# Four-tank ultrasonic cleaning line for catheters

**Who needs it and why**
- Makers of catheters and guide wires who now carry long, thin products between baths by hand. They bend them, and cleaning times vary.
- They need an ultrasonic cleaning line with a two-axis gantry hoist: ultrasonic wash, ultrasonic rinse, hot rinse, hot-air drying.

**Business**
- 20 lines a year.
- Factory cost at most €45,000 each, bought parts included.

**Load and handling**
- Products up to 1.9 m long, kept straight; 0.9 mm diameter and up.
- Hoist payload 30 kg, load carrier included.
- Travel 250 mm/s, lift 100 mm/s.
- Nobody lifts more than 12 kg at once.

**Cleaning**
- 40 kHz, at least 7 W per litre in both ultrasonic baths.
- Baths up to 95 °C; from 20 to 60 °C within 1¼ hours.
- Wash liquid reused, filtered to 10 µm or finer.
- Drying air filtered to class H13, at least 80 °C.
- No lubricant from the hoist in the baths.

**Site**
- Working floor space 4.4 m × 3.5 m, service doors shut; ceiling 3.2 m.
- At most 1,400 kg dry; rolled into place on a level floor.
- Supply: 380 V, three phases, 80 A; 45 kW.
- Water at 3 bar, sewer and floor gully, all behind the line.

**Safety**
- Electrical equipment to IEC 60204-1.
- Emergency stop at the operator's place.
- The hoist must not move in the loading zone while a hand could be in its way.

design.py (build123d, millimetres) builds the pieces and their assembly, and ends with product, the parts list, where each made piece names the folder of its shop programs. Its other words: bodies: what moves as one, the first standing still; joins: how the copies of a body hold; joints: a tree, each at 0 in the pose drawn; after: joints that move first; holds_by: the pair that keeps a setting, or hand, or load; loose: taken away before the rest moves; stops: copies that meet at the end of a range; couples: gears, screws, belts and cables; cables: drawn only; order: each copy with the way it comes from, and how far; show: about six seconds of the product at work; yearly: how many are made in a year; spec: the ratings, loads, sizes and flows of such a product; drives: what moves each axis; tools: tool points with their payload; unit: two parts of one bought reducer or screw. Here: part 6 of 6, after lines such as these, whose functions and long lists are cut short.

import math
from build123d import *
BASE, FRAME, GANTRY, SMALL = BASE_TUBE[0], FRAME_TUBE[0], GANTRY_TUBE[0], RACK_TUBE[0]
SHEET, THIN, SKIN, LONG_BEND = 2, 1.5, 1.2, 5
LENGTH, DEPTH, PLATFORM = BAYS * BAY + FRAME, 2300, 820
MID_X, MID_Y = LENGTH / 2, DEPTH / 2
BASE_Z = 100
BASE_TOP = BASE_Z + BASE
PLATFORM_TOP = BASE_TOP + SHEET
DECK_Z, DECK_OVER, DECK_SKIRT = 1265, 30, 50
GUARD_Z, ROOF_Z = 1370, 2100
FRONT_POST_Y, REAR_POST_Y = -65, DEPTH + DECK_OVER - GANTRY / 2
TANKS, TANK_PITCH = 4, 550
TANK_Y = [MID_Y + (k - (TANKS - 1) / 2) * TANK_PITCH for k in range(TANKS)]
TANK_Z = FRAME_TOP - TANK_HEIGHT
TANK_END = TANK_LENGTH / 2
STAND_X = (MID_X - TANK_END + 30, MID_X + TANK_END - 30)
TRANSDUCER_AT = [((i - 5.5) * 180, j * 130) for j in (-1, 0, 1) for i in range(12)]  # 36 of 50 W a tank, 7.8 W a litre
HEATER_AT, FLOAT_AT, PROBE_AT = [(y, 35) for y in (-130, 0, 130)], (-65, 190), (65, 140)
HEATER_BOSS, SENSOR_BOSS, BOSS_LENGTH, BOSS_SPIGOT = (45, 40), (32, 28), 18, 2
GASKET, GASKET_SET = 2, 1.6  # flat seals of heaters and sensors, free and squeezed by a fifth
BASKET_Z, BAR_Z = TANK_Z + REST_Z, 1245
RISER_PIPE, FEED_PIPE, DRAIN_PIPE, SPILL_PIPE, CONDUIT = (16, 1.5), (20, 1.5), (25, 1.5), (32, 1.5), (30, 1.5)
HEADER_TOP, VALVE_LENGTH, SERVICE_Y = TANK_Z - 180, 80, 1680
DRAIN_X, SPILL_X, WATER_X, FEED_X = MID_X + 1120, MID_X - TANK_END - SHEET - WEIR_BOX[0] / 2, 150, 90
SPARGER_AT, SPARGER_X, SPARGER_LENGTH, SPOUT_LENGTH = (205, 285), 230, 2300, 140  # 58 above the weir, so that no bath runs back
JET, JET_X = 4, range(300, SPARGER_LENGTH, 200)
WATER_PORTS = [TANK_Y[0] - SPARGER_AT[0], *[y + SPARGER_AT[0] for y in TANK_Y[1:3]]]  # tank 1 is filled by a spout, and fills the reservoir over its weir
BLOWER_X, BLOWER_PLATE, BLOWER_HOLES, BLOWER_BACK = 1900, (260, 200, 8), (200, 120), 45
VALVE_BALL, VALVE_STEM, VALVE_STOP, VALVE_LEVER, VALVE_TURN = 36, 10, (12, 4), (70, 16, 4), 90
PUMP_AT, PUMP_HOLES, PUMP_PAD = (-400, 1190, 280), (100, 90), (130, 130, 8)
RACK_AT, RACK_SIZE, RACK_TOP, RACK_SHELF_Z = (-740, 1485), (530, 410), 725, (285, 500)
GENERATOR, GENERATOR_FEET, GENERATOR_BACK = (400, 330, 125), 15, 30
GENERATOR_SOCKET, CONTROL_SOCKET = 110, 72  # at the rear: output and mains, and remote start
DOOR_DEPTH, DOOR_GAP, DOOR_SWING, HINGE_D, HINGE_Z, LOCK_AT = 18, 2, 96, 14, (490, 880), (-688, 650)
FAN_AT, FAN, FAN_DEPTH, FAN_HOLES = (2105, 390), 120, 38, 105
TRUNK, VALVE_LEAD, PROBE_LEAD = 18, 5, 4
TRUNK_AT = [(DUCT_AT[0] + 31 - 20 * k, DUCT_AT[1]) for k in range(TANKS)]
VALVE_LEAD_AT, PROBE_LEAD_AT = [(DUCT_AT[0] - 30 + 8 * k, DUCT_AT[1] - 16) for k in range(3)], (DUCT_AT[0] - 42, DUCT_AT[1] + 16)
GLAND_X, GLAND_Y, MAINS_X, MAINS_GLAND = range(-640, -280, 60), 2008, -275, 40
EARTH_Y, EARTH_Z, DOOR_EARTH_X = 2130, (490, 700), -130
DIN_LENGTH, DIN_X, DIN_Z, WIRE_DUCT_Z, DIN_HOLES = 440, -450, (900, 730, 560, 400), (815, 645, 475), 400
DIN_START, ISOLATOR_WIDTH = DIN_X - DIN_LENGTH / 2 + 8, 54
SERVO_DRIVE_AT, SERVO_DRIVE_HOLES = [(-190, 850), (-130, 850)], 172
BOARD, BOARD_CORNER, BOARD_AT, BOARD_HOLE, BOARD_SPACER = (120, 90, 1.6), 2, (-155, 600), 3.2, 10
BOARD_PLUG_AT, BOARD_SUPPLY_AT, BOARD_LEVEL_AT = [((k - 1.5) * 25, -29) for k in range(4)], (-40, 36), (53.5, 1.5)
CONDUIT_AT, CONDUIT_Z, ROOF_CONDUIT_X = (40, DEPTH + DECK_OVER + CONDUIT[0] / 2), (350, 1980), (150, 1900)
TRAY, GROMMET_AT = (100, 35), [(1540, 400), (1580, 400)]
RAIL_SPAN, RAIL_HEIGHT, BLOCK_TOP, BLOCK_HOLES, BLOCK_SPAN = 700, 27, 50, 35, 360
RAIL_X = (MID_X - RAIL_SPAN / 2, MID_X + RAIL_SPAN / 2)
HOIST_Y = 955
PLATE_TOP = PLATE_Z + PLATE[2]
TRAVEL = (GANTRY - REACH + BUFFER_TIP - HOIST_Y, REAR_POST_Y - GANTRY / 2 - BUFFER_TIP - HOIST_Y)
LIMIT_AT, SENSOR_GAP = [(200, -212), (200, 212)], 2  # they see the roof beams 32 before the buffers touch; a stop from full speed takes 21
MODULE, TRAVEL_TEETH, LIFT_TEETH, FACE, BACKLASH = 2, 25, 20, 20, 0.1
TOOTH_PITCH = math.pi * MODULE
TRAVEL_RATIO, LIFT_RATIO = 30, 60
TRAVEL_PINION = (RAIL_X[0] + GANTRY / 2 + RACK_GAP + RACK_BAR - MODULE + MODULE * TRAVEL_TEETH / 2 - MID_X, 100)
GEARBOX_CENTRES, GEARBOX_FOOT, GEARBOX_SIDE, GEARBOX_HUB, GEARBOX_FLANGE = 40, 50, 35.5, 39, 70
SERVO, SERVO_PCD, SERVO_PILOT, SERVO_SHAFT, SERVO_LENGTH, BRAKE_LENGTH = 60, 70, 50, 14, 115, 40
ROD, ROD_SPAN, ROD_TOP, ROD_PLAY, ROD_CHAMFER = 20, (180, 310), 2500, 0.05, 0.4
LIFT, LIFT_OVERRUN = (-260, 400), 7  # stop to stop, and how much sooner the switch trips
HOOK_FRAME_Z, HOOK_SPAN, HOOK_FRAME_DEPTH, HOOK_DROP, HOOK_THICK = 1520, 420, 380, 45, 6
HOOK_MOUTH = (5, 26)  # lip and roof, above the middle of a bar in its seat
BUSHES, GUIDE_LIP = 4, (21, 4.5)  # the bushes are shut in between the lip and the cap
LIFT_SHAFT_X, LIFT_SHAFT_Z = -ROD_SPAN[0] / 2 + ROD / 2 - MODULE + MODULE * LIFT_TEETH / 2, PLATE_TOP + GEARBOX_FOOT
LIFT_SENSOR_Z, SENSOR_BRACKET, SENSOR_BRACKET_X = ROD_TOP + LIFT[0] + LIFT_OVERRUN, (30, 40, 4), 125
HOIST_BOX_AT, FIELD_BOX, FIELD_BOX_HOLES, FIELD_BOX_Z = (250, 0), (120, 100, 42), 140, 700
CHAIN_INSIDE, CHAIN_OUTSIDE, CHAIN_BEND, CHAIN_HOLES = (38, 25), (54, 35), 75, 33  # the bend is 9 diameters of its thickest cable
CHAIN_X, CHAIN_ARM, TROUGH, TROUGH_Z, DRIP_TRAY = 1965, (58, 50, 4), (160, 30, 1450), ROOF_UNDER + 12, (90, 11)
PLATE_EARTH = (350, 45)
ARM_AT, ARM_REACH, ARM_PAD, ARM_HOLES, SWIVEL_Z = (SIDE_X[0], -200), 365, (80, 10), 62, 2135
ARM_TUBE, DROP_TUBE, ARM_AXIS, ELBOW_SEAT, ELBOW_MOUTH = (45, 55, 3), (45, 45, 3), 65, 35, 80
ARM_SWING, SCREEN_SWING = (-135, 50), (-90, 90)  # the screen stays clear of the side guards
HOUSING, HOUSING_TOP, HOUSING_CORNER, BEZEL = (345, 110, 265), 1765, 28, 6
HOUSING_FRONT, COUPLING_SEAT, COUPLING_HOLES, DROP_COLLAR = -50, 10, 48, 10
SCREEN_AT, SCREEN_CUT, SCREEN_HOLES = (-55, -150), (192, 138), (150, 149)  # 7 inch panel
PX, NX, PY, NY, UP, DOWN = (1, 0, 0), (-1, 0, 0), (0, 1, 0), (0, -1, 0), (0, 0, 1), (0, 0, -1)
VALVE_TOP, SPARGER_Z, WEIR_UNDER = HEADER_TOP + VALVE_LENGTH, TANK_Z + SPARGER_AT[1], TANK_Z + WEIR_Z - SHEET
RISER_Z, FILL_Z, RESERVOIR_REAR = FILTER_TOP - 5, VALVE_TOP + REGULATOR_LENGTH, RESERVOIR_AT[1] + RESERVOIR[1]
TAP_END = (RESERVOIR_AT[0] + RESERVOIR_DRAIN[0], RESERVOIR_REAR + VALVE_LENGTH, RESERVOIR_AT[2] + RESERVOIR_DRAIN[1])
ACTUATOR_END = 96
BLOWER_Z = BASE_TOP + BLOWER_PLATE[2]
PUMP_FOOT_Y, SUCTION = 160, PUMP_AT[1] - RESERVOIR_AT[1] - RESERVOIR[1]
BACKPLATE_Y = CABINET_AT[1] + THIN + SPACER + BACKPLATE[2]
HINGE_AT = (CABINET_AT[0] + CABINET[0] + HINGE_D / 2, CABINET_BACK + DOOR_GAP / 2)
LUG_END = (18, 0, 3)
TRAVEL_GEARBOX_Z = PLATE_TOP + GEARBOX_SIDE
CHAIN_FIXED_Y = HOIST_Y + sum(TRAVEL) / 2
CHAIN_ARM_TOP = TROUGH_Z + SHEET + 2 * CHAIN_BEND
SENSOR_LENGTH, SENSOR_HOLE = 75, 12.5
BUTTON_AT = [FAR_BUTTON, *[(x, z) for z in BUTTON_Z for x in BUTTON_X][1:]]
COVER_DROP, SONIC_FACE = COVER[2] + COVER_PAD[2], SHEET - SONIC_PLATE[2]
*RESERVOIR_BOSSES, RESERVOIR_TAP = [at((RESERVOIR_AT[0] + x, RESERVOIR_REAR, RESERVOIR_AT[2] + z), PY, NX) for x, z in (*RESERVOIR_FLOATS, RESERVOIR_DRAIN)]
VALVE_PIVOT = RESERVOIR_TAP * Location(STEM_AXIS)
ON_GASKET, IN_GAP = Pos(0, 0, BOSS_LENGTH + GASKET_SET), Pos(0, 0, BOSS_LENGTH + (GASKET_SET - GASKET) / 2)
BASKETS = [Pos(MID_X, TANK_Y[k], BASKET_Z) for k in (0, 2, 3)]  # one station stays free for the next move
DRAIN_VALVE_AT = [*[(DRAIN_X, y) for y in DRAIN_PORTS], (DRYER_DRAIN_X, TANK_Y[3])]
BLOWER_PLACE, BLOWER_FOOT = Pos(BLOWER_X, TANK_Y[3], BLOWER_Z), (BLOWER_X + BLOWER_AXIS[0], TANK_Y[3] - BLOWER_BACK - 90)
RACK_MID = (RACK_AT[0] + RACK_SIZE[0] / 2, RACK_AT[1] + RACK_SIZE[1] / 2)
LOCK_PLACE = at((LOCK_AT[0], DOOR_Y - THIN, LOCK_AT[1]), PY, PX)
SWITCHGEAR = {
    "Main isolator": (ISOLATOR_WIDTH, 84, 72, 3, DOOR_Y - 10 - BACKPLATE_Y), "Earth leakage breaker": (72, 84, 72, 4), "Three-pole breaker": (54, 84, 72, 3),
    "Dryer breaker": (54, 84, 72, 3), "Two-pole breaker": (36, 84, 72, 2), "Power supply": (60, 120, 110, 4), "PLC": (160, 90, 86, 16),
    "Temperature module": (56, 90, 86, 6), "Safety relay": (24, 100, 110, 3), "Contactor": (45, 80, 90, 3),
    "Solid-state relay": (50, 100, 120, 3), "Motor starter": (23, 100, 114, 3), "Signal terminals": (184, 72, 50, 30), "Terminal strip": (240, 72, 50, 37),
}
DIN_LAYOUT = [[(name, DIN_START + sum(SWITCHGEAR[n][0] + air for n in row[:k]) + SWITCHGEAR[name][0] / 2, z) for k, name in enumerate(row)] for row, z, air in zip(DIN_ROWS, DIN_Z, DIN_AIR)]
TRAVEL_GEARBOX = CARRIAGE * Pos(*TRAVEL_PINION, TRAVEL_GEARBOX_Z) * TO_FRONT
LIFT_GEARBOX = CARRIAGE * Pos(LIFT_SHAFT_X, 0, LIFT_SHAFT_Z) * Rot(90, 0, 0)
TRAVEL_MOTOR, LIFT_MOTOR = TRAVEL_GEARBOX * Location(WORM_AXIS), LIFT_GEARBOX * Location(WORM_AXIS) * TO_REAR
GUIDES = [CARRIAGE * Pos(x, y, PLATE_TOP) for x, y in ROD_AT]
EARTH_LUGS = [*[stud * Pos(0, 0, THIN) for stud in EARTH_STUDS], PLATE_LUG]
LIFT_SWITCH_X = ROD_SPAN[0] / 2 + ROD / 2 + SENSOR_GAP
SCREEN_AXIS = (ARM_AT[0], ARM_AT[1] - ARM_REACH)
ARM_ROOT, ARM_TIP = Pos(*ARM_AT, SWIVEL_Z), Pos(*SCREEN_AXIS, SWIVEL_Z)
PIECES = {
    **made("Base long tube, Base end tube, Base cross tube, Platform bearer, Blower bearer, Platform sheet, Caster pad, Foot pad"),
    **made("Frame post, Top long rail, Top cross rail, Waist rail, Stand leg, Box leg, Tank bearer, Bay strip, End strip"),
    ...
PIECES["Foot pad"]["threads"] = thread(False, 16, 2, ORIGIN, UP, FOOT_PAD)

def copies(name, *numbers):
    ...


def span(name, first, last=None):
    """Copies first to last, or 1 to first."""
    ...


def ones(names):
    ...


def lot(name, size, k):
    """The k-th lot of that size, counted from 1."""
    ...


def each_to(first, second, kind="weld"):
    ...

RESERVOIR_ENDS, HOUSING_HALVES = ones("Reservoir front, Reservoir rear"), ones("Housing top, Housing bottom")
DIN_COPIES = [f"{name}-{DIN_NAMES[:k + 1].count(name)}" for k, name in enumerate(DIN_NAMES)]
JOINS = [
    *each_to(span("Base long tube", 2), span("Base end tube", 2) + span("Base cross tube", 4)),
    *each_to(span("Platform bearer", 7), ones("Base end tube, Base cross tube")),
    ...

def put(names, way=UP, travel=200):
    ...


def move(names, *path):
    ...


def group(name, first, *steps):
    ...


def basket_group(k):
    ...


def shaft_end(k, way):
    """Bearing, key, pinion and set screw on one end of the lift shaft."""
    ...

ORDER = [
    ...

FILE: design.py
    # Cabinet
    group("backplate", ones("Backplate"), put(span("DIN rail", 4) + span("Wire duct", 3) + span("Servo amplifier", 2) + span("Board spacer", 6), PY),
          put(span("Switchgear screw", 18) + ones("Interlock board"), PY), put(span("Board screw", 6) + DIN_COPIES, PY)),
    put(["@backplate"], PY, 400), put(span("Backplate screw", 4), PY, 300), put(span("Earth lug", 2), NX, 25), put(span("Earth nut", 2), NX, 25),
    move(ones("Fan frame, Fan rotor, Fan filter, Fan mat"), (60, 0, 0), (0, 300, 0)), put(ones("Fan guard"), NX), put(span("Fan screw", 4), NX),
    move(span("Cable gland", 6) + ones("Mains gland"), (0, 0, -45), (0, 400, 0)), move(ones("Gland nut"), (0, 0, 40), (0, 400, 0)),
    group("door", ones("Cabinet door"), put(span("Hinge cap half", 2), PX), put(ones("Lock body, Lock cam"), NY), put(["Lock nut-1", "Earth stud-3"], PY),
          put(["Earth lug-3"], NY), put(["Earth nut-3", "Door seal-1"], NY)),
    # The pins are welded on with the cabinet, and the door is hung on them while open
    move(["@door"], (20, 0, 0), (0, 300, 0)), move(span("Hinge pin half", 2), (0, 0, -25), (0, 300, 0)), put(ones("Isolator handle, Beam bush"), PY, 60),
    move(ones("Outlet filter, Outlet mat"), (20, 0, 0), (0, -300, 0), (-900, 0, 0)),
    put(["Edge bush-1"], DOWN, 30), put(span("Edge bush", 2, 3), UP, 30), put(["Edge bush-4"], NX, 30), put(["Edge bush-5"], PX, 30),
    # Track
    put(span("Rivet nut", 9, 10)), put(span("Rail", 2) + ["Travel rack-1", "Chain end-1"]), put(span("Rack washer", 10)), put(span("Track screw", 68) + span("Rack screw", 10) + span("Chain screw", 2)),
    put(copies("Rail block", 2, 4), NY, 1600), put(copies("Rail block", 1, 3), NY, 1300),
    # Carriage
    group("travel drive", ones("Travel shaft"), put(ones("Gearbox key, Pinion key"), NX, 40), put(ones("Travel pinion"), DOWN, 60), put(ones("Set screw"), PX, 30),
          put(ones("Travel gearbox, Travel worm wheel, Travel worm"), UP, 100), put(ones("Shaft washer")), put(ones("Shaft screw")),
          put(ones("Travel motor, Travel rotor"), PY, 60), put(span("Motor screw", 4), PY)),
    *[group(f"guide {k}", [f"Rod guide-{k}"], *[put([bush], UP, 100) for bush in lot("Guide bush", BUSHES, k)]) for k in (1, 2, 3, 4)],
    group("travel guard", ones("Travel guard"), put(ones("Guard wall"), NX)),
    group("carriage", ones("Carriage plate"), *[put([f"@guide {k}"]) for k in (1, 2, 3, 4)], put(span("Guide cap", 4)), put(span("Guide screw", 16)),
          put(copies("Stop ring", 1, 3), DOWN), put(copies("Stop washer", 1, 3), DOWN), put(copies("Stop ring", 2, 4)), put(copies("Stop washer", 2, 4)),
          put(["@travel drive"]), put(span("Gearbox washer", 4), DOWN), put(span("Gearbox screw", 4) + span("Buffer post", 2), DOWN),
          put(["@travel guard"], DOWN), put(span("Bracket screw", 2), DOWN), put(span("Drive screw", 4) + ["Earth lug-4"]), put(ones("Earth screw")), put(["Buffer-1"], NY), put(["Buffer-2"], PY),
          put(ones("Sensor bracket, Chain arm") + ["Junction box-5"] + span("Limit switch", 2)), put(span("Bracket screw", 7, 12) + span("Switch nut", 2) + ["Chain end-2"]),
          put(span("Chain screw", 3, 4)), put(span("Switch nut", 3, 4), DOWN), put(["Limit switch-3"], PX), put(["Switch nut-5"], PX), put(["Switch nut-6"], NX)),
    put(["@carriage"], UP, 300), put(span("Block screw", 16)),
    # Lift
    put(span("Round rack", 2) + span("Guide rod", 2), UP, 800), put(span("Stop pin", 2), NY, 60), put(span("Stop pin", 3, 4), PY, 60), put(span("Drip cup", 2), DOWN, 30),
    group("lift drive", ones("Lift shaft"), put(["Gearbox key-2"], PX, 40), put(ones("Lift gearbox, Lift worm wheel, Lift worm"), NY, 220), *shaft_end(1, NY), *shaft_end(2, PY),
          put(ones("Lift motor, Lift rotor"), NX, 60), put(span("Motor screw", 5, 8), NX)),
    move(["@lift drive"], (10, 0, 0), (0, 0, 400)), put(span("Drive screw", 5, 12), DOWN),
    *[step for k, inner, outer in ((1, PY, NY), (2, NY, PY)) for step in (
        group(f"lift guard {k}", [f"Lift guard-{k}"], put([f"Guard cheek-{k}"], inner), put([f"Guard side-{k}"], outer)),
        move([f"@lift guard {k}"], (0, 0, 70), (30, 0, 0), (0, 0, 400)))],
    put(span("Bracket screw", 3, 6)),
    group("hook frame", ["Hook end tube-1"], put(span("Hook beam", 2), PX), put(["Hook end tube-2"], PX), put(copies("Hook frame cap", 1, 3), NY),
          put(copies("Hook frame cap", 2, 4), PY), put(span("Hook", 4), DOWN)),
    put(["@hook frame"], DOWN, 100), put(span("Rod screw", 4), DOWN, 100),
    # Pendant
    put(ones("Swivel base, Root elbow, Signal tower")), move(span("Swivel screw", 2), (0, 0, 18), (-100, 0, 0)), move(span("Swivel screw", 3, 4), (0, 0, 18), (100, 0, 0)),
    group("arm", ones("Arm tube"), put(span("Rivet nut", 11, 12), DOWN)), put(["@arm"], NY), put(ones("Outer elbow, Drop swivel"), NY),
    put(span("Elbow screw", 2), DOWN, 20), put(ones("Drop tube"), DOWN), put(span("Drop screw", 3, 4) + span("Rivet nut", 13, 14), NX),
    group("screen", ones("Housing bezel"), put(HOUSING_HALVES[:1], PY), put(HOUSING_HALVES[1:], PY), put(span("Cover strip", 2), PY),
          put(ones("Housing coupling")), put(span("Housing screw", 4), DOWN, 40),
          *[step for k, out, back in ((1, NX, PX), (2, PX, NX)) for step in (put([f"Side handle-{k}"], out), put(lot("Handle screw", 2, k), out), put(lot("Handle nut", 2, k), back, 40))],
          put(ones("Touch panel, Screen glass, Emergency stop, Red button") + span("Green button", 2), NY), put(span("Button nut", 4) + span("Screen screw", 4), PY),
          put(ones("Housing cover"), PY), put(span("Housing cover screw", 4), PY)),
    put(["@screen"], DOWN), put(span("Drop screw", 2), NX),
    # Panels and baskets
    put(span("Blue fascia", 4), NY, 20), move(span("Front panel", 4), (0, -100, 0), (0, 0, -20), (0, -300, 0)), put(span("Panel screw", 16), NY),
    put(span("Rear panel", 2, 3) + ones("Intake panel"), PY), move(["Rear panel-1"], (0, 22, 0), (60, 0, 0), (0, 200, 0)), put(span("Panel screw", 17, 32), PY),
    put(span("Right panel", 2), PX), put(span("Panel screw", 41, 48), PX),
    put(span("Weir lid", 3)), *[step for k in (1, 2, 3) for step in (basket_group(k), move([f"@basket {k}"], (0, 0, 460), (2900, 0, 0)))],
    put(span("Gantry guard", 2), NX), put(span("Panel screw", 49, 56), NX), put(span("Gantry guard", 3, 4), PX), put(span("Panel screw", 57, 64), PX),
]


# ---------------------------------------------------------------- cables

def bends(body, points, radius):
    """Points with their directions along straight runs, joined by bends of that radius."""
    path = [Vector(p) for p in points]
    ways = [(b - a).normalized() for a, b in zip(path, path[1:])]
    marks = [(path[0], ways[0])]
    for corner, a, b in zip(path[1:], ways, ways[1:]):
        half = math.radians(a.get_angle(b)) / 2
        lead = radius * math.tan(half)
        marks += [(corner - a * lead, a), (corner + (b - a).normalized() * radius * (1 / math.cos(half) - 1), (a + b).normalized()), (corner + b * lead, b)]
    return [[body, list(point), list(way)] for point, way in marks + [(path[-1], ways[-1])]]


def cable(d, body, *points, finish="grey rubber"):
    return {"d": d, "finish": finish, "through": bends(body, points, 3.2 * d)}


def on_carriage(points):
    return [(MID_X + x, HOIST_Y + y, z) for x, y, z in points]


def hoist_cable(d, *points):
    return cable(d, "carriage", *on_carriage(points), finish="black rubber")


TERMINAL_UNDER, TERMINAL_FRONT = DIN_Z[3] - SWITCHGEAR["Terminal strip"][1] / 2, BACKPLATE_Y + SWITCHGEAR["Terminal strip"][2]
SIGNAL_END, TERMINAL_END = [x + SWITCHGEAR[name][0] / 2 for name, x, _ in DIN_LAYOUT[3]]
BOX_FACE, BOX_MID_X, BOX_UNDER = STAND_X[1] + FRAME / 2 + FIELD_BOX[2], STAND_X[1] + FRAME / 2 + FIELD_BOX[2] / 2, FIELD_BOX_Z - FIELD_BOX[0] / 2
PORT_X, LOW_RUN = MID_X + TANK_END + SHEET + BOSS_LENGTH + GASKET_SET, 205
MAINS, MAINS_RUN, VALVE_Z, EARTH = 30, PLATFORM_TOP + 15, HEADER_TOP + VALVE_LENGTH / 2, "#9acd1e rubber"
FLOAT_ENDS = [tuple((boss * ON_GASKET * Pos(0, 0, 40)).position) for boss in RESERVOIR_BOSSES]
GENERATOR_REAR = RACK_AT[0] + GENERATOR_BACK + GENERATOR[0] + 14
GENERATOR_Z = [z + THIN + GENERATOR_FEET + GENERATOR[2] / 2 for z in RACK_SHELF_Z]
PANEL_BACK = SCREEN_AXIS[1] + HOUSING_FRONT - BEZEL + 36
PANEL_X, PANEL_Z = SCREEN_AXIS[0] + SCREEN_AT[0], HOUSING_TOP + SCREEN_AT[1]


def from_gland(k, dx=0, dy=0, z=LOW_RUN):
    """Down from the terminals, through the k-th gland, to just above the platform."""
    return (GLAND_X[k] + dx, GLAND_Y + dy, TERMINAL_UNDER), (GLAND_X[k] + dx, GLAND_Y + dy, z)


def trunk(k):
    """Power and signals for one tank: duct, trays, junction box."""
    lane = TANKS - 1 - k
    (y, level), x, z, start = TRUNK_AT[k], STAND_X[1] + 35 + 20 * lane, BASE_TOP + 11, -310 - 30 * lane
    return cable(TRUNK, "frame", (start, TERMINAL_FRONT, level), (start, y, level), (130, y, level), (310, y, z), (x, y, z),
                 (x, TANK_Y[k], z), (BOX_MID_X, TANK_Y[k], BOX_UNDER - 100), (BOX_MID_X, TANK_Y[k], BOX_UNDER))


def port_lead(d, k, port, length, reach):
    """From a tank's junction box to the back of a heater or sensor."""
    socket = (TANK_Y[k] + port[0] / 4, FIELD_BOX_Z + 60 - port[1] / 2)
    return cable(d, "frame", (BOX_FACE, *socket), (PORT_X + reach, *socket), (PORT_X + reach, TANK_Y[k] + port[0], TANK_Z + port[1]), (PORT_X + length, TANK_Y[k] + port[0], TANK_Z + port[1]))


def drain_lead(x, y):
    """From a tank's junction box to its drain valve."""
    return cable(VALVE_LEAD, "frame", (BOX_MID_X, y + FIELD_BOX[1] / 2, FIELD_BOX_Z + 40), (BOX_MID_X, y + ACTUATOR_END + 30, FIELD_BOX_Z + 40), (x, y + ACTUATOR_END + 30, VALVE_Z), (x, y + ACTUATOR_END, VALVE_Z))


def fill_lead(k):
    """From the terminals, through the duct, to a fill valve."""
    x, (y, z), end = SIGNAL_END - 20 - 10 * k, VALVE_LEAD_AT[k], WATER_PORTS[k] + ACTUATOR_END
    return cable(VALVE_LEAD, "frame", (x, TERMINAL_FRONT, z), (x, y, z), (90 + 10 * k, y, z), (90 + 10 * k, end + 40, VALVE_Z), (WATER_X, end + 40, VALVE_Z), (WATER_X, end, VALVE_Z))


def float_lead(k):
    """From the first gland to a float of the reservoir, clear of the valve's lever."""
    (x, y, z), dx = FLOAT_ENDS[k], 8 * k - 4
    return cable(4, "frame", *from_gland(0, dx, -4), (x + dx, RACK_MID[1] + 100, LOW_RUN), (x + dx, y + 180 + 10 * k, LOW_RUN), (x, y + 180 + 10 * k, z), (x, y, z))


def generator_lead(d, k, start, socket):
    """From a gland, under the stand, to a socket of the k-th generator."""
    x, y, low = -180 + 20 * k, RACK_MID[1] + socket, start[1][2]
    return cable(d, "frame", *start, (start[1][0] + 20, y + 16 * k, low), (x, y + 16 * k, low), (x, y, GENERATOR_Z[k]), (GENERATOR_REAR, y, GENERATOR_Z[k]))


def lug_end(k):
    return (EARTH_LUGS[k] * Pos(LUG_END)).position


def transducer_lead(k):
    y, wall, x, z = TANK_Y[k] + TRANSDUCER_AT[0][1], GROMMET_AT[k], 200 + 20 * k, TANK_Z - COVER_DROP + 35
    socket = (RACK_MID[1] - GENERATOR_SOCKET, GENERATOR_Z[k])
    return cable(7, "frame", (GENERATOR_REAR, *socket), (-180, *socket), (-60, *wall), (x, *wall), (x, y, wall[1]), (x, y, z), (MID_X + TRANSDUCER_AT[0][0] - 8, y, z), finish="black rubber")


def transducer_bus(k):
    """Two cores along the electrodes of each row: all 36 work in parallel."""
    left, right, z = MID_X + TRANSDUCER_AT[0][0], MID_X + TRANSDUCER_AT[-1][0], TANK_Z - 29
    first, second, third = [TANK_Y[k] + TRANSDUCER_AT[12 * row][1] + 19.2 for row in range(3)]
    return cable(3, "frame", (left, first, z), (right + 36, first, z), (right + 36, second, z), (left - 36, second, z), (left - 36, third, z), (right, third, z), finish="red rubber")


def din_edge(item, side):
    name, x, z = item
    return Vector(x, BACKPLATE_Y + 45, z + side * SWITCHGEAR[name][1] / 2)


def link(a, b):
    """A wire from the top of one module to the top of the next."""
    start, end = din_edge(a, 1) + Vector(5, 0, 0), din_edge(b, 1) - Vector(5, 0, 0)
    top = max(start.Z, end.Z) + 16
    return cable(2.5, "frame", start, (start.X, start.Y, top), (end.X, end.Y, top), end, finish="blue rubber")


def drop(start, end):
    """A wire from the underside of one part down to the top of another."""
    start, end = Vector(start), Vector(end)
    return cable(2.5, "frame", start, start - Vector(0, 0, 14), end + Vector(0, 0, 14), end, finish="brown rubber")


def board_lead(plug, height):
    """From a plug of the interlock board to the end of the terminal strip."""
    x, z, level = BOARD_AT[0] - plug[0], BOARD_AT[1] + plug[1], DIN_Z[3] + height
    return cable(4, "frame", (x, BACKPLATE_Y + BOARD_SPACER + BOARD[2], z), (x, BACKPLATE_Y + 60 + plug[1] / 5, z), (x, BACKPLATE_Y + 30, level), (TERMINAL_END, BACKPLATE_Y + 30, level))


ROOF_RUN, BOX_TOP, ARM_Z = ROOF_Z - GANTRY / 2, PLATE_TOP + FIELD_BOX[2], SWIVEL_Z + ARM_AXIS
CHAIN_LOW, CHAIN_HIGH = TROUGH_Z + SHEET + CHAIN_OUTSIDE[1] / 2, CHAIN_ARM_TOP + CHAIN_OUTSIDE[1] / 2
CHAIN_LOOP = HOIST_Y + (TRAVEL[1] + CHAIN_FIXED_Y - HOIST_Y) / 2 + 25
LIFT_MOTOR_X, LIFT_MOTOR_Z, PLATE_RUN = LIFT_SHAFT_X - GEARBOX_FLANGE, LIFT_SHAFT_Z + GEARBOX_CENTRES, PLATE_TOP + 12
TRAVEL_SOCKET_X, TRAVEL_MOTOR_Y = TRAVEL_PINION[0] + GEARBOX_CENTRES + SERVO / 2 + 10, TRAVEL_PINION[1] + GEARBOX_FLANGE
CONDUIT_LAY = [(8.3 * math.cos(k * math.pi / 3), 8.3 * math.sin(k * math.pi / 3)) for k in range(6)] + [(0, 0)]  # six cables round a seventh


def up_conduit(gland, dx, lay, top):
    """From a gland, behind the platform, and up the riser."""
    u, v = CONDUIT_LAY[lay]
    x, y, z = CONDUIT_AT[0] + u, CONDUIT_AT[1] + v, LOW_RUN - u
    return [*from_gland(gland, dx, z=z), (GLAND_X[gland] + dx, y, z), (x, y, z), (x, y, top - u)]


def chain_loop(x):
    turns = [k * math.pi / 4 for k in range(5)]
    return [["frame", [x, CHAIN_LOOP + CHAIN_BEND * math.sin(a), CHAIN_LOW + CHAIN_BEND * (1 - math.cos(a))], [0, math.cos(a), math.sin(a)]] for a in turns]


def chain_cable(d, gland, dx, lay, lane, turn, *tail):
    """Unbroken from the cabinet: conduits, trough, its lane of the energy chain, and across the carriage to where it turns off."""
    riser, x, back, end, front = up_conduit(gland, dx, lay, ROOF_RUN), CHAIN_X + lane, CHAIN_X + 82 - lane, CHAIN_FIXED_Y - 95 + lane, -110 - lane
    fixed = [*riser, (back - 70, *riser[-1][1:]), (back, CONDUIT_AT[1] + 50, ROOF_Z + 12), (back, DEPTH - 70, ROOF_Z + 12), (back, DEPTH - 180, CHAIN_LOW),
             (back, end, CHAIN_LOW), (x, end, CHAIN_LOW), (x, CHAIN_FIXED_Y, CHAIN_LOW)]
    moving = on_carriage([(x - MID_X, 25, CHAIN_HIGH), (x - MID_X, front, CHAIN_HIGH), (turn, front, tail[0][2]), *tail])
    return {"d": d, "finish": "black rubber", "through": bends("frame", fixed, 3.2 * d) + chain_loop(x) + bends("carriage", moving, 3.2 * d)}


def to_travel_motor(turn, y, x, back):
    return turn, (turn, y, PLATE_RUN), (x, y, PLATE_RUN), (x, TRAVEL_MOTOR_Y + back, TRAVEL_GEARBOX_Z), (TRAVEL_SOCKET_X, TRAVEL_MOTOR_Y + back, TRAVEL_GEARBOX_Z)


def to_lift_motor(y, back):
    return 150, (60, y, PLATE_RUN), (LIFT_MOTOR_X - back, y, PLATE_RUN), (LIFT_MOTOR_X - back, y, LIFT_MOTOR_Z), (LIFT_MOTOR_X - back, -SERVO / 2 - 10, LIFT_MOTOR_Z)


PENDANT_RUN = bends("frame", [*up_conduit(1, 2.5, 3, CONDUIT_Z[1] + 20), (ARM_AT[0], CONDUIT_AT[1] + 35, ROOF_RUN - 4), (*ARM_AT, ROOF_RUN - 4), (*ARM_AT, SWIVEL_Z - 15)], 26)
ARM_RUN = bends("screen arm", [(*ARM_AT, SWIVEL_Z + 25), (*ARM_AT, ARM_Z), (*SCREEN_AXIS, ARM_Z), (*SCREEN_AXIS, SWIVEL_Z + 25)], 26)
SCREEN_RUN = bends("screen", [(*SCREEN_AXIS, HOUSING_TOP + 50), (*SCREEN_AXIS, HOUSING_TOP - 20), (SCREEN_AXIS[0], PANEL_BACK + 50, HOUSING_TOP - 70), (SCREEN_AXIS[0], PANEL_BACK + 50, PANEL_Z), (SCREEN_AXIS[0], PANEL_BACK, PANEL_Z)], 26)

# Supply rails
#   380 V, 3 phases, 80 A (71 A with all on): feed cable 5 x 25 mm2 (89 A), terminals, isolator, earth leakage breaker, branch breakers
#     heaters of tanks 1 to 3 (in star, 18 A a tank): a C32 breaker, contactors 1 to 3, trunk cable with 6 mm2 cores, junction box
#     duct heater (5 A): the dryer's breaker, contactor 4, solid-state relay, dryer trunk
#     pump and blower (1 A each): the dryer's breaker, a motor starter each, pump cable and dryer trunk
#   220 V, a two-pole breaker each: generators 1 and 2 (9 A each), through contactors 5 and 6, by their mains leads;
#     the two servo amplifiers (2.8 A, 8 A peak) together; the power supply
#   24 V, 10 A from the power supply: PLC, temperature module, safety relay, fan, touch panel, tower, lift brake, valves
#   earth: feed cable, terminals, a stud in the cabinet, which is welded to frame and tanks; a strap to the door;
#     a core in each cable to heaters, motors, generators and the carriage's plate. The pendant has 24 V only
# Inputs and outputs
#   travel and lift motors, with the brake: amplifiers 1 and 2, a screened chain cable each; encoders: a screened chain cable each
#   three limit switches: carriage box, the fifth chain cable, the amplifiers' overtravel inputs; probes: temperature module, by the trunks
#   tanks' floats and airflow switch: interlock board, whose relays feed the coils of contactors 1 to 4; the PLC switches each coil's return
#   the board's level plug: four PLC inputs, and the coils of contactors 5 and 6, so that a generator has mains only while its own tank is full
#   generators' remote start: a PLC output and a control lead each
#   reservoir's floats: PLC inputs; the lower stops the pump, as does a bath above 85 C, and the upper shuts fill valve 1
#   drain and fill valves: PLC outputs, by the trunks and their own leads
#   emergency stop: pendant cable, safety relay, which cuts the 24 V of the interlock board and so of all contactors, the motor starters,
#     the fill valves and the brake's coil, and the amplifiers' torque
#   green buttons: pendant cable; ahead of tank 1 the amplifiers have torque only while both are held, so the hoist stands braked for loading
CABLES = [
    cable(MAINS, "frame", *[(MAINS_X, y, z) for y, z in ((GLAND_Y, TERMINAL_UNDER), (GLAND_Y, MAINS_RUN), (DEPTH + 100, MAINS_RUN), (DEPTH + 230, MAINS / 2), (DEPTH + 330, MAINS / 2))], finish="black rubber"),
    # Earth: the main stud, the door's strap and the carriage
    cable(6, "frame", lug_end(0), lug_end(0) - Vector(0, 0, 30), (-150, TERMINAL_FRONT - 8, DIN_Z[3] + 12), (TERMINAL_END, TERMINAL_FRONT - 8, DIN_Z[3] + 12), finish=EARTH),
    {"d": 4, "finish": EARTH, "through": [["frame", list(lug_end(1)), list(DOWN)], ["frame", [DOOR_EARTH_X + 20, EARTH_Y + 30, EARTH_Z[1] - 150], [-0.6, 0.8, 0]], ["door", list(lug_end(2)), list(UP)]]},
    cable(4, "carriage", lug_end(3), lug_end(3) - Vector(PLATE_EARTH[0] - LUG_END[0] - HOIST_BOX_AT[0] - FIELD_BOX[1] / 2, 0, 0), finish=EARTH),
    # Tanks, dryer and platform
    *[drain_lead(x, y) for x, y in DRAIN_VALVE_AT],
    *[fill_lead(k) for k in range(3)],
    *[float_lead(k) for k in (0, 1)],
    *[trunk(k) for k in range(TANKS)],
    *[port_lead(8, k, port, 66, 105) for k in range(3) for port in HEATER_AT],
    *[port_lead(4, k, FLOAT_AT, 40, 130) for k in range(3)],
    *[port_lead(4, k, PROBE_AT, 40, 130) for k in range(TANKS)],

    cable(PROBE_LEAD, "frame", (SIGNAL_END - 10, TERMINAL_FRONT, PROBE_LEAD_AT[1]), (SIGNAL_END - 10, *PROBE_LEAD_AT), (100, *PROBE_LEAD_AT), (200, TANK_Y[3] - PROBE_AT[0], TANK_Z + PROBE_AT[1]),
          (2 * MID_X - PORT_X - 40, TANK_Y[3] - PROBE_AT[0], TANK_Z + PROBE_AT[1])),
    cable(10, "frame", (BOX_MID_X - 8, TANK_Y[3] - 50, 665), (BOX_MID_X - 8, TANK_Y[3] - 100, 665), (BLOWER_X + 300, TANK_Y[3] - 100, 665), (BLOWER_X + 180, TANK_Y[3], 665), (BLOWER_X + 100, TANK_Y[3], 665)),
    cable(8, "frame", (BOX_MID_X + 6, TANK_Y[3] - 50, 650), (BOX_MID_X + 6, TANK_Y[3] - 150, 650), (BLOWER_FOOT[0], TANK_Y[3] - 150, 650), (BLOWER_FOOT[0], TANK_Y[3] - 150, BLOWER_Z + 265)),
    cable(9, "frame", *from_gland(4), (PUMP_AT[0], RACK_AT[1] - 16, LOW_RUN), (PUMP_AT[0], RACK_AT[1] - 16, PUMP_AT[2] + 62), (PUMP_AT[0], PUMP_AT[1] + 200, PUMP_AT[2] + 62)),
    *[generator_lead(7, k, from_gland(5, 8 * k - 4), GENERATOR_SOCKET) for k in (0, 1)],
    *[generator_lead(4, k, from_gland(0, 8 * k - 4, 4, LOW_RUN - 20), CONTROL_SOCKET) for k in (0, 1)],
    *[transducer_lead(k) for k in (0, 1)],
    *[transducer_bus(k) for k in (0, 1)],
    # Hoist: switches and earth; travel encoder and motor; lift encoder and motor
    chain_cable(6, 2, -6.2, 1, -15.5, HOIST_BOX_AT[0] + 28, (HOIST_BOX_AT[0] + 28, -FIELD_BOX[0] / 2, BOX_TOP - 18)),
    chain_cable(6, 2, 0, 6, -9, *to_travel_motor(185, 80, -145, SERVO_LENGTH - 18)),
    chain_cable(8, 3, -4.2, 5, -1.5, *to_travel_motor(172, 68, -160, 40)),
    chain_cable(6, 2, 6.2, 0, 6, *to_lift_motor(-68, SERVO_LENGTH + BRAKE_LENGTH - 18)),
    chain_cable(8, 3, 4.2, 4, 14, *to_lift_motor(-80, 40)),
    *[{"d": 8, "finish": "black plastic", "through": [["frame", [x, CHAIN_FIXED_Y + 20, CHAIN_LOW], list(PY)], *chain_loop(x), ["carriage", [x, HOIST_Y + 20, CHAIN_HIGH], list(NY)]]}
      for x in (CHAIN_X + side * (CHAIN_INSIDE[0] + CHAIN_OUTSIDE[0]) / 4 for side in (-1, 1))],
    *[hoist_cable(4, (x, y, ROOF_Z + SENSOR_GAP + SENSOR_LENGTH), (x, y, BOX_TOP + 16), (x + 30, y / 5, BOX_TOP + 16), (x + 30, y / 5, BOX_TOP)) for x, y in LIMIT_AT],
    hoist_cable(4, (LIFT_SWITCH_X + SENSOR_LENGTH, ROD_SPAN[1] / 2, LIFT_SENSOR_Z), (HOIST_BOX_AT[0] - 45, ROD_SPAN[1] / 2, LIFT_SENSOR_Z), (HOIST_BOX_AT[0] + 10, 90, BOX_TOP + 16), (HOIST_BOX_AT[0] + 10, 30, BOX_TOP + 16), (HOIST_BOX_AT[0] + 10, 30, BOX_TOP)),
    # Pendant and tower
    {"d": 8, "finish": "grey rubber", "through": PENDANT_RUN + ARM_RUN + SCREEN_RUN},
    *[cable(3, "screen", (PANEL_X + 70, PANEL_BACK, PANEL_Z + (z - SCREEN_AT[1]) / 3 + x / 10 - 10), (PANEL_X + 70, PANEL_BACK + 20 + max(x, 30) / 6, PANEL_Z + (z - SCREEN_AT[1]) / 3 + x / 10 - 10),
            (SCREEN_AXIS[0] + x, PANEL_BACK + 20 + max(x, 30) / 6, HOUSING_TOP + z), (SCREEN_AXIS[0] + x, PANEL_BACK + 9, HOUSING_TOP + z), finish="blue rubber") for x, z in BUTTON_AT],
    cable(4, "frame", *up_conduit(1, -5, 2, CONDUIT_Z[1] + 20), (ARM_AT[0], CONDUIT_AT[1] + 40, ROOF_RUN + 4), (ARM_AT[0], FRONT_POST_Y, ROOF_RUN + 4), (ARM_AT[0], FRONT_POST_Y, ROOF_Z + 60)),
    *[link(a, b) for row in DIN_LAYOUT[:3] for a, b in zip(row, row[1:])],
    *[drop(din_edge(DIN_LAYOUT[row][a], -1), din_edge(DIN_LAYOUT[row + 1][b], 1)) for row, a, b in ((0, 0, 0), (0, 6, 7), (1, 3, 3), (1, 7, 6))],
    cable(4, "frame", din_edge(DIN_LAYOUT[0][7], -1), (DIN_LAYOUT[0][7][1], BACKPLATE_Y + 45, DIN_Z[0] - 70), (SERVO_DRIVE_AT[0][0] - 22, BACKPLATE_Y + 45, DIN_Z[0] - 70), finish="brown rubber"),
    *[drop(din_edge(item, -1), (item[1], BACKPLATE_Y + 34, 2 * DIN_Z[3] - TERMINAL_UNDER)) for item in DIN_LAYOUT[2]],
    *[cable(4, "frame", (x, BACKPLATE_Y + 60, z - 76), (x, BACKPLATE_Y + 60, z - 130 - 8 * k), (DIN_LAYOUT[1][7][1] + 76, BACKPLATE_Y + 60, z - 130 - 8 * k)) for k, (x, z) in enumerate(SERVO_DRIVE_AT)],
    *[board_lead(plug, 20 - 8 * k) for k, plug in enumerate([(BOARD_LEVEL_AT[0], BOARD_LEVEL_AT[1] + 2.5), *BOARD_PLUG_AT[::-1], BOARD_SUPPLY_AT])],
    *[cable(2, "frame", (-710, FAN_AT[0] - FAN / 2, z), (-710, TERMINAL_FRONT - 8, z), (DIN_START, TERMINAL_FRONT - 8, z), finish=f"{colour} rubber") for z, colour in ((FAN_AT[1] + 2, "red"), (FAN_AT[1] - 2, "black"))],
]


# ---------------------------------------------------------------- motion

def place_of(location):
    return list(location.position)


def rear_mouth(x, size):
    """A point just inside a pipe that ends at the rear."""
    return [x, DEPTH + DECK_OVER - 5, BASE_Z - size[0] / 2]


def turns_per_mm(teeth):
    """Degrees that a pinion turns for each millimetre of its rack."""
    return 360 / (teeth * TOOTH_PITCH)


# The hooks go down beside a basket's bars, move under them, and lift. For loading, the hoist sets a basket down on the guard rail,
# still in its hooks, and the cassettes (5 kg empty) are lifted out to the shelf. The roof's front beam keeps the rods from reaching the shelf.
HOOK_SHIFT, HOOK_TOUCH, CARRY = 30, BAR_Z - HOOK_FRAME_Z + HOOK_DROP, LIFT[1] - 20
HOOK_UNDER = HOOK_TOUCH - sum(HOOK_MOUTH) / 2
STATION = [y - HOIST_Y for y in TANK_Y]

product = {
    "name": "Gantry ultrasonic cleaning line with a two-axis hoist robot",
    "yearly": 20,
    "pieces": PIECES,
    "bodies": {
        "frame": ["Base long tube-1"],
        "carriage": [
            *ones("Carriage plate, Sensor bracket, Chain arm, Travel gearbox, Travel motor, Lift gearbox, Lift motor"), "Junction box-5", "Chain end-2", *span("Chain screw", 3, 4),
            *span("Rail block", 4), *span("Block screw", 16), *span("Gearbox screw", 4), *span("Gearbox washer", 4), *span("Drive screw", 12), *span("Buffer post", 2), *span("Buffer", 2), *span("Bracket screw", 12),
            *ones("Travel guard, Guard wall, Earth screw"), *span("Lift guard", 2), *span("Guard cheek", 2), *span("Guard side", 2), "Earth lug-4",
            *span("Limit switch", 3), *span("Switch nut", 6), *span("Motor screw", 8), *span("Bearing block", 2), *span("Bearing outer ring", 2),
            *span("Rod guide", 4), *span("Guide bush", 4 * BUSHES), *span("Guide cap", 4), *span("Guide screw", 16), *span("Stop ring", 4), *span("Stop washer", 4)],
        "hook frame": [*span("Hook beam", 2), *span("Hook end tube", 2), *span("Hook frame cap", 4), *span("Hook", 4), *span("Round rack", 2), *span("Guide rod", 2), *span("Stop pin", 4), *span("Drip cup", 2), *span("Rod screw", 4)],
        "travel shaft": ones("Travel shaft, Travel pinion, Travel worm wheel, Gearbox key, Pinion key, Set screw, Shaft washer, Shaft screw"),
        "travel rotor": ones("Travel rotor, Travel worm"),
        "lift shaft": [*ones("Lift shaft, Lift worm wheel"), "Gearbox key-2", *span("Lift pinion", 2), *span("Pinion key", 2, 3), *span("Set screw", 2, 3), *span("Bearing inner ring", 2)],
        "lift rotor": ones("Lift rotor, Lift worm"),
        "screen arm": [*ones("Root elbow, Arm tube, Outer elbow"), *span("Elbow screw", 2), *span("Rivet nut", 11, 12)],
        "screen": [
            *ones("Drop swivel, Drop tube, Housing coupling, Housing top, Housing bottom, Housing bezel, Housing cover, Touch panel, Screen glass, Emergency stop, Red button"),
            *span("Drop screw", 4), *span("Rivet nut", 13, 14), *span("Cover strip", 2), *span("Housing cover screw", 4), *span("Side handle", 2), *span("Handle screw", 4), *span("Handle nut", 4),
            *span("Housing screw", 4), *span("Green button", 2), *span("Button nut", 4), *span("Screen screw", 4)],
        "door": [*ones("Cabinet door, Door seal, Lock body, Lock nut, Isolator handle"), *span("Hinge cap half", 2), "Earth stud-3", "Earth lug-3", "Earth nut-3"],
        "lock": ones("Lock cam"),
        "valve lever": ones("Valve lever"),
        "basket": ["Basket tray-1", *span("Basket hanger", 2), *span("Basket bar", 2), *span("Cassette", 2), *span("Cassette lid", 2), *span("Cassette mesh", 4), *span("Catch stud", 8), *span("Corner cap", 8)],
    },
    "joins": JOINS + [join for k in (2, 3) for join in each_to([f"Basket tray-{k}"], lot("Basket rest", 2, k + 1), "rests")],
    "joints": [
        {"name": "travel", "type": "slide", "on": "frame", "moves": "carriage", "at": [RAIL_X[0], HOIST_Y, ROOF_Z + RAIL_HEIGHT], "axis": PY, "range": TRAVEL},
        # The controller lowers the hooks only over a tank, any of the four; "after" names one of them
        {"name": "lift", "type": "slide", "on": "carriage", "moves": "hook frame", "at": place_of(GUIDES[0]), "axis": UP, "range": LIFT, "after": {"travel": STATION[1]}},
        {"name": "travel shaft", "type": "hinge", "on": "carriage", "moves": "travel shaft", "at": place_of(TRAVEL_GEARBOX), "axis": UP},
        {"name": "travel rotor", "type": "hinge", "on": "carriage", "moves": "travel rotor", "at": place_of(TRAVEL_MOTOR), "axis": PY},
        {"name": "lift shaft", "type": "hinge", "on": "carriage", "moves": "lift shaft", "at": place_of(LIFT_GEARBOX), "axis": PY},
        {"name": "lift rotor", "type": "hinge", "on": "carriage", "moves": "lift rotor", "at": place_of(LIFT_MOTOR), "axis": PX},
        {"name": "arm swivel", "type": "hinge", "on": "frame", "moves": "screen arm", "at": place_of(ARM_ROOT), "axis": UP, "range": ARM_SWING, "holds_by": ["Swivel base-1", "Root elbow-1"]},
        {"name": "screen swivel", "type": "hinge", "on": "screen arm", "moves": "screen", "at": place_of(ARM_TIP), "axis": UP, "range": SCREEN_SWING, "holds_by": ["Outer elbow-1", "Drop swivel-1"]},
        {"name": "door", "type": "hinge", "on": "frame", "moves": "door", "at": [*HINGE_AT, HINGE_Z[0]], "axis": DOWN, "range": [0, DOOR_SWING], "after": {"lock": 90}, "holds_by": "hand"},
        {"name": "lock", "type": "hinge", "on": "door", "moves": "lock", "at": place_of(LOCK_PLACE), "axis": PY, "holds_by": ["Lock body-1", "Lock cam-1"]},
        {"name": "reservoir valve", "type": "hinge", "on": "frame", "moves": "valve lever", "at": place_of(VALVE_PIVOT), "axis": DOWN, "range": [0, VALVE_TURN], "holds_by": ["Reservoir valve-1", "Valve lever-1"]},
        # A basket lies loose in its tank, and the hooks carry it to any other
        {"name": "basket", "type": "slide", "on": "frame", "moves": "basket", "at": place_of(BASKETS[0]), "axis": UP, "range": [0, LIFT[1] - HOOK_TOUCH], "loose": True},
        # Casters, the fan's rotor, motor valves, floats and buttons move within their bought units
    ],
    "stops": [
        {"joint": "travel", "at": TRAVEL[0], "between": ["Buffer-1", "Roof front beam-1"]},
        {"joint": "travel", "at": TRAVEL[1], "between": ["Buffer-2", "Roof rear beam-1"]},
        {"joint": "lift", "at": LIFT[0], "between": ["Stop pin-2", "Stop washer-2"]},
        {"joint": "lift", "at": LIFT[1], "between": ["Stop pin-1", "Stop washer-1"]},
        *[{"joint": "arm swivel", "at": end, "between": ["Root elbow-1", "Swivel base-1"]} for end in ARM_SWING],
        *[{"joint": "screen swivel", "at": end, "between": ["Drop swivel-1", "Outer elbow-1"]} for end in SCREEN_SWING],
        {"joint": "door", "at": DOOR_SWING, "between": ["Cabinet door-1", "Conduit stay-1"]},
        *[{"joint": "reservoir valve", "at": end, "between": ["Valve lever-1", "Reservoir valve-1"]} for end in (0, VALVE_TURN)],
    ],
    "couples": [
        {"follows": "travel shaft", "drive": "travel", "ratio": turns_per_mm(TRAVEL_TEETH), "between": ["Travel pinion-1", "Travel rack-1"]},
        {"follows": "travel rotor", "drive": "travel shaft", "ratio": TRAVEL_RATIO, "between": ["Travel worm-1", "Travel worm wheel-1"], "unit": True},
        {"follows": "lift shaft", "drive": "lift", "ratio": turns_per_mm(LIFT_TEETH), "between": ["Lift pinion-1", "Round rack-1"]},
        {"follows": "lift rotor", "drive": "lift shaft", "ratio": LIFT_RATIO, "between": ["Lift worm-1", "Lift worm wheel-1"], "unit": True},
    ],
    # Rated: 10 N m at the travel pinion and 22 N m at the lift pinions, as set in the amplifiers
    "drives": [
        {"joint": "travel", "by": ["Travel motor-1", "Travel rotor-1"], "rated": 400, "peak": 1000, "speed": 250},
        {"joint": "lift", "by": ["Lift motor-1", "Lift rotor-1"], "rated": 1100, "peak": 2000, "speed": 100, "brake": True},
    ],
    "tools": [{"on": "Hook beam-1", "at": [MID_X, HOIST_Y - ROD_SPAN[1] / 2, HOOK_FRAME_Z], "payload_kg": 30}],
    "cables": CABLES,
    "order": ORDER,
    "show": [
        {"move": {"travel": STATION[0] - HOOK_SHIFT}, "seconds": 1},
        {"move": {"lift": HOOK_UNDER}, "seconds": 0.8},
        {"move": {"travel": STATION[0]}, "seconds": 0.3},
        {"move": {"lift": HOOK_TOUCH}, "seconds": 0.2},
        {"move": {"lift": CARRY, "basket": CARRY - HOOK_TOUCH}, "seconds": 1.2},
        {"move": {"lift": HOOK_TOUCH, "basket": 0}, "seconds": 1.2},
        {"move": {"lift": HOOK_UNDER}, "seconds": 0.2},
        {"move": {"travel": STATION[0] - HOOK_SHIFT}, "seconds": 0.3},
        {"move": {"lift": 0}, "seconds": 0.6},
        {"move": {"travel": STATION[2], "arm swivel": -30}, "seconds": 1.2},
    ],
    "spec": {
        "grams": 1200000, "volts": 380, "watts": 45000,
        # 12 kW holds an open bath at 95 C, and warms it by 40 C in an hour
        "hot": {**dict.fromkeys(span("Immersion heater", 9), 95), "Duct heater-1": 90},
        "flows": [
            {"of": "water", "bar": 2, "in": [PUMP_AT[0], PUMP_AT[1] - SUCTION + 20, PUMP_AT[2]], "out": [SPARGER_X + JET_X[0] - 20, TANK_Y[0] + SPARGER_AT[0], SPARGER_Z], "bore": 12},
            {"of": "water", "bar": 0.1, "in": [DRAIN_X, TANK_Y[2], TANK_Z - 5], "out": rear_mouth(DRAIN_X, DRAIN_PIPE), "bore": 20},
            {"of": "water", "bar": 0.1, "in": [SPILL_X, TANK_Y[1], WEIR_UNDER - 5], "out": rear_mouth(SPILL_X, SPILL_PIPE), "bore": 22},
            {"of": "water", "bar": 3, "in": rear_mouth(WATER_X, DRAIN_PIPE), "out": [SPARGER_X + SPOUT_LENGTH - 5, WATER_PORTS[0], SPARGER_Z], "bore": 5},
            {"of": "water", "bar": 0.1, "in": [TAP_END[0], RESERVOIR_REAR + 5, TAP_END[2]], "out": rear_mouth(TAP_END[0], DRAIN_PIPE), "bore": 20,
             "open": {"reservoir valve": VALVE_TURN}, "shut": {"reservoir valve": 0}},
        ],
    },
}
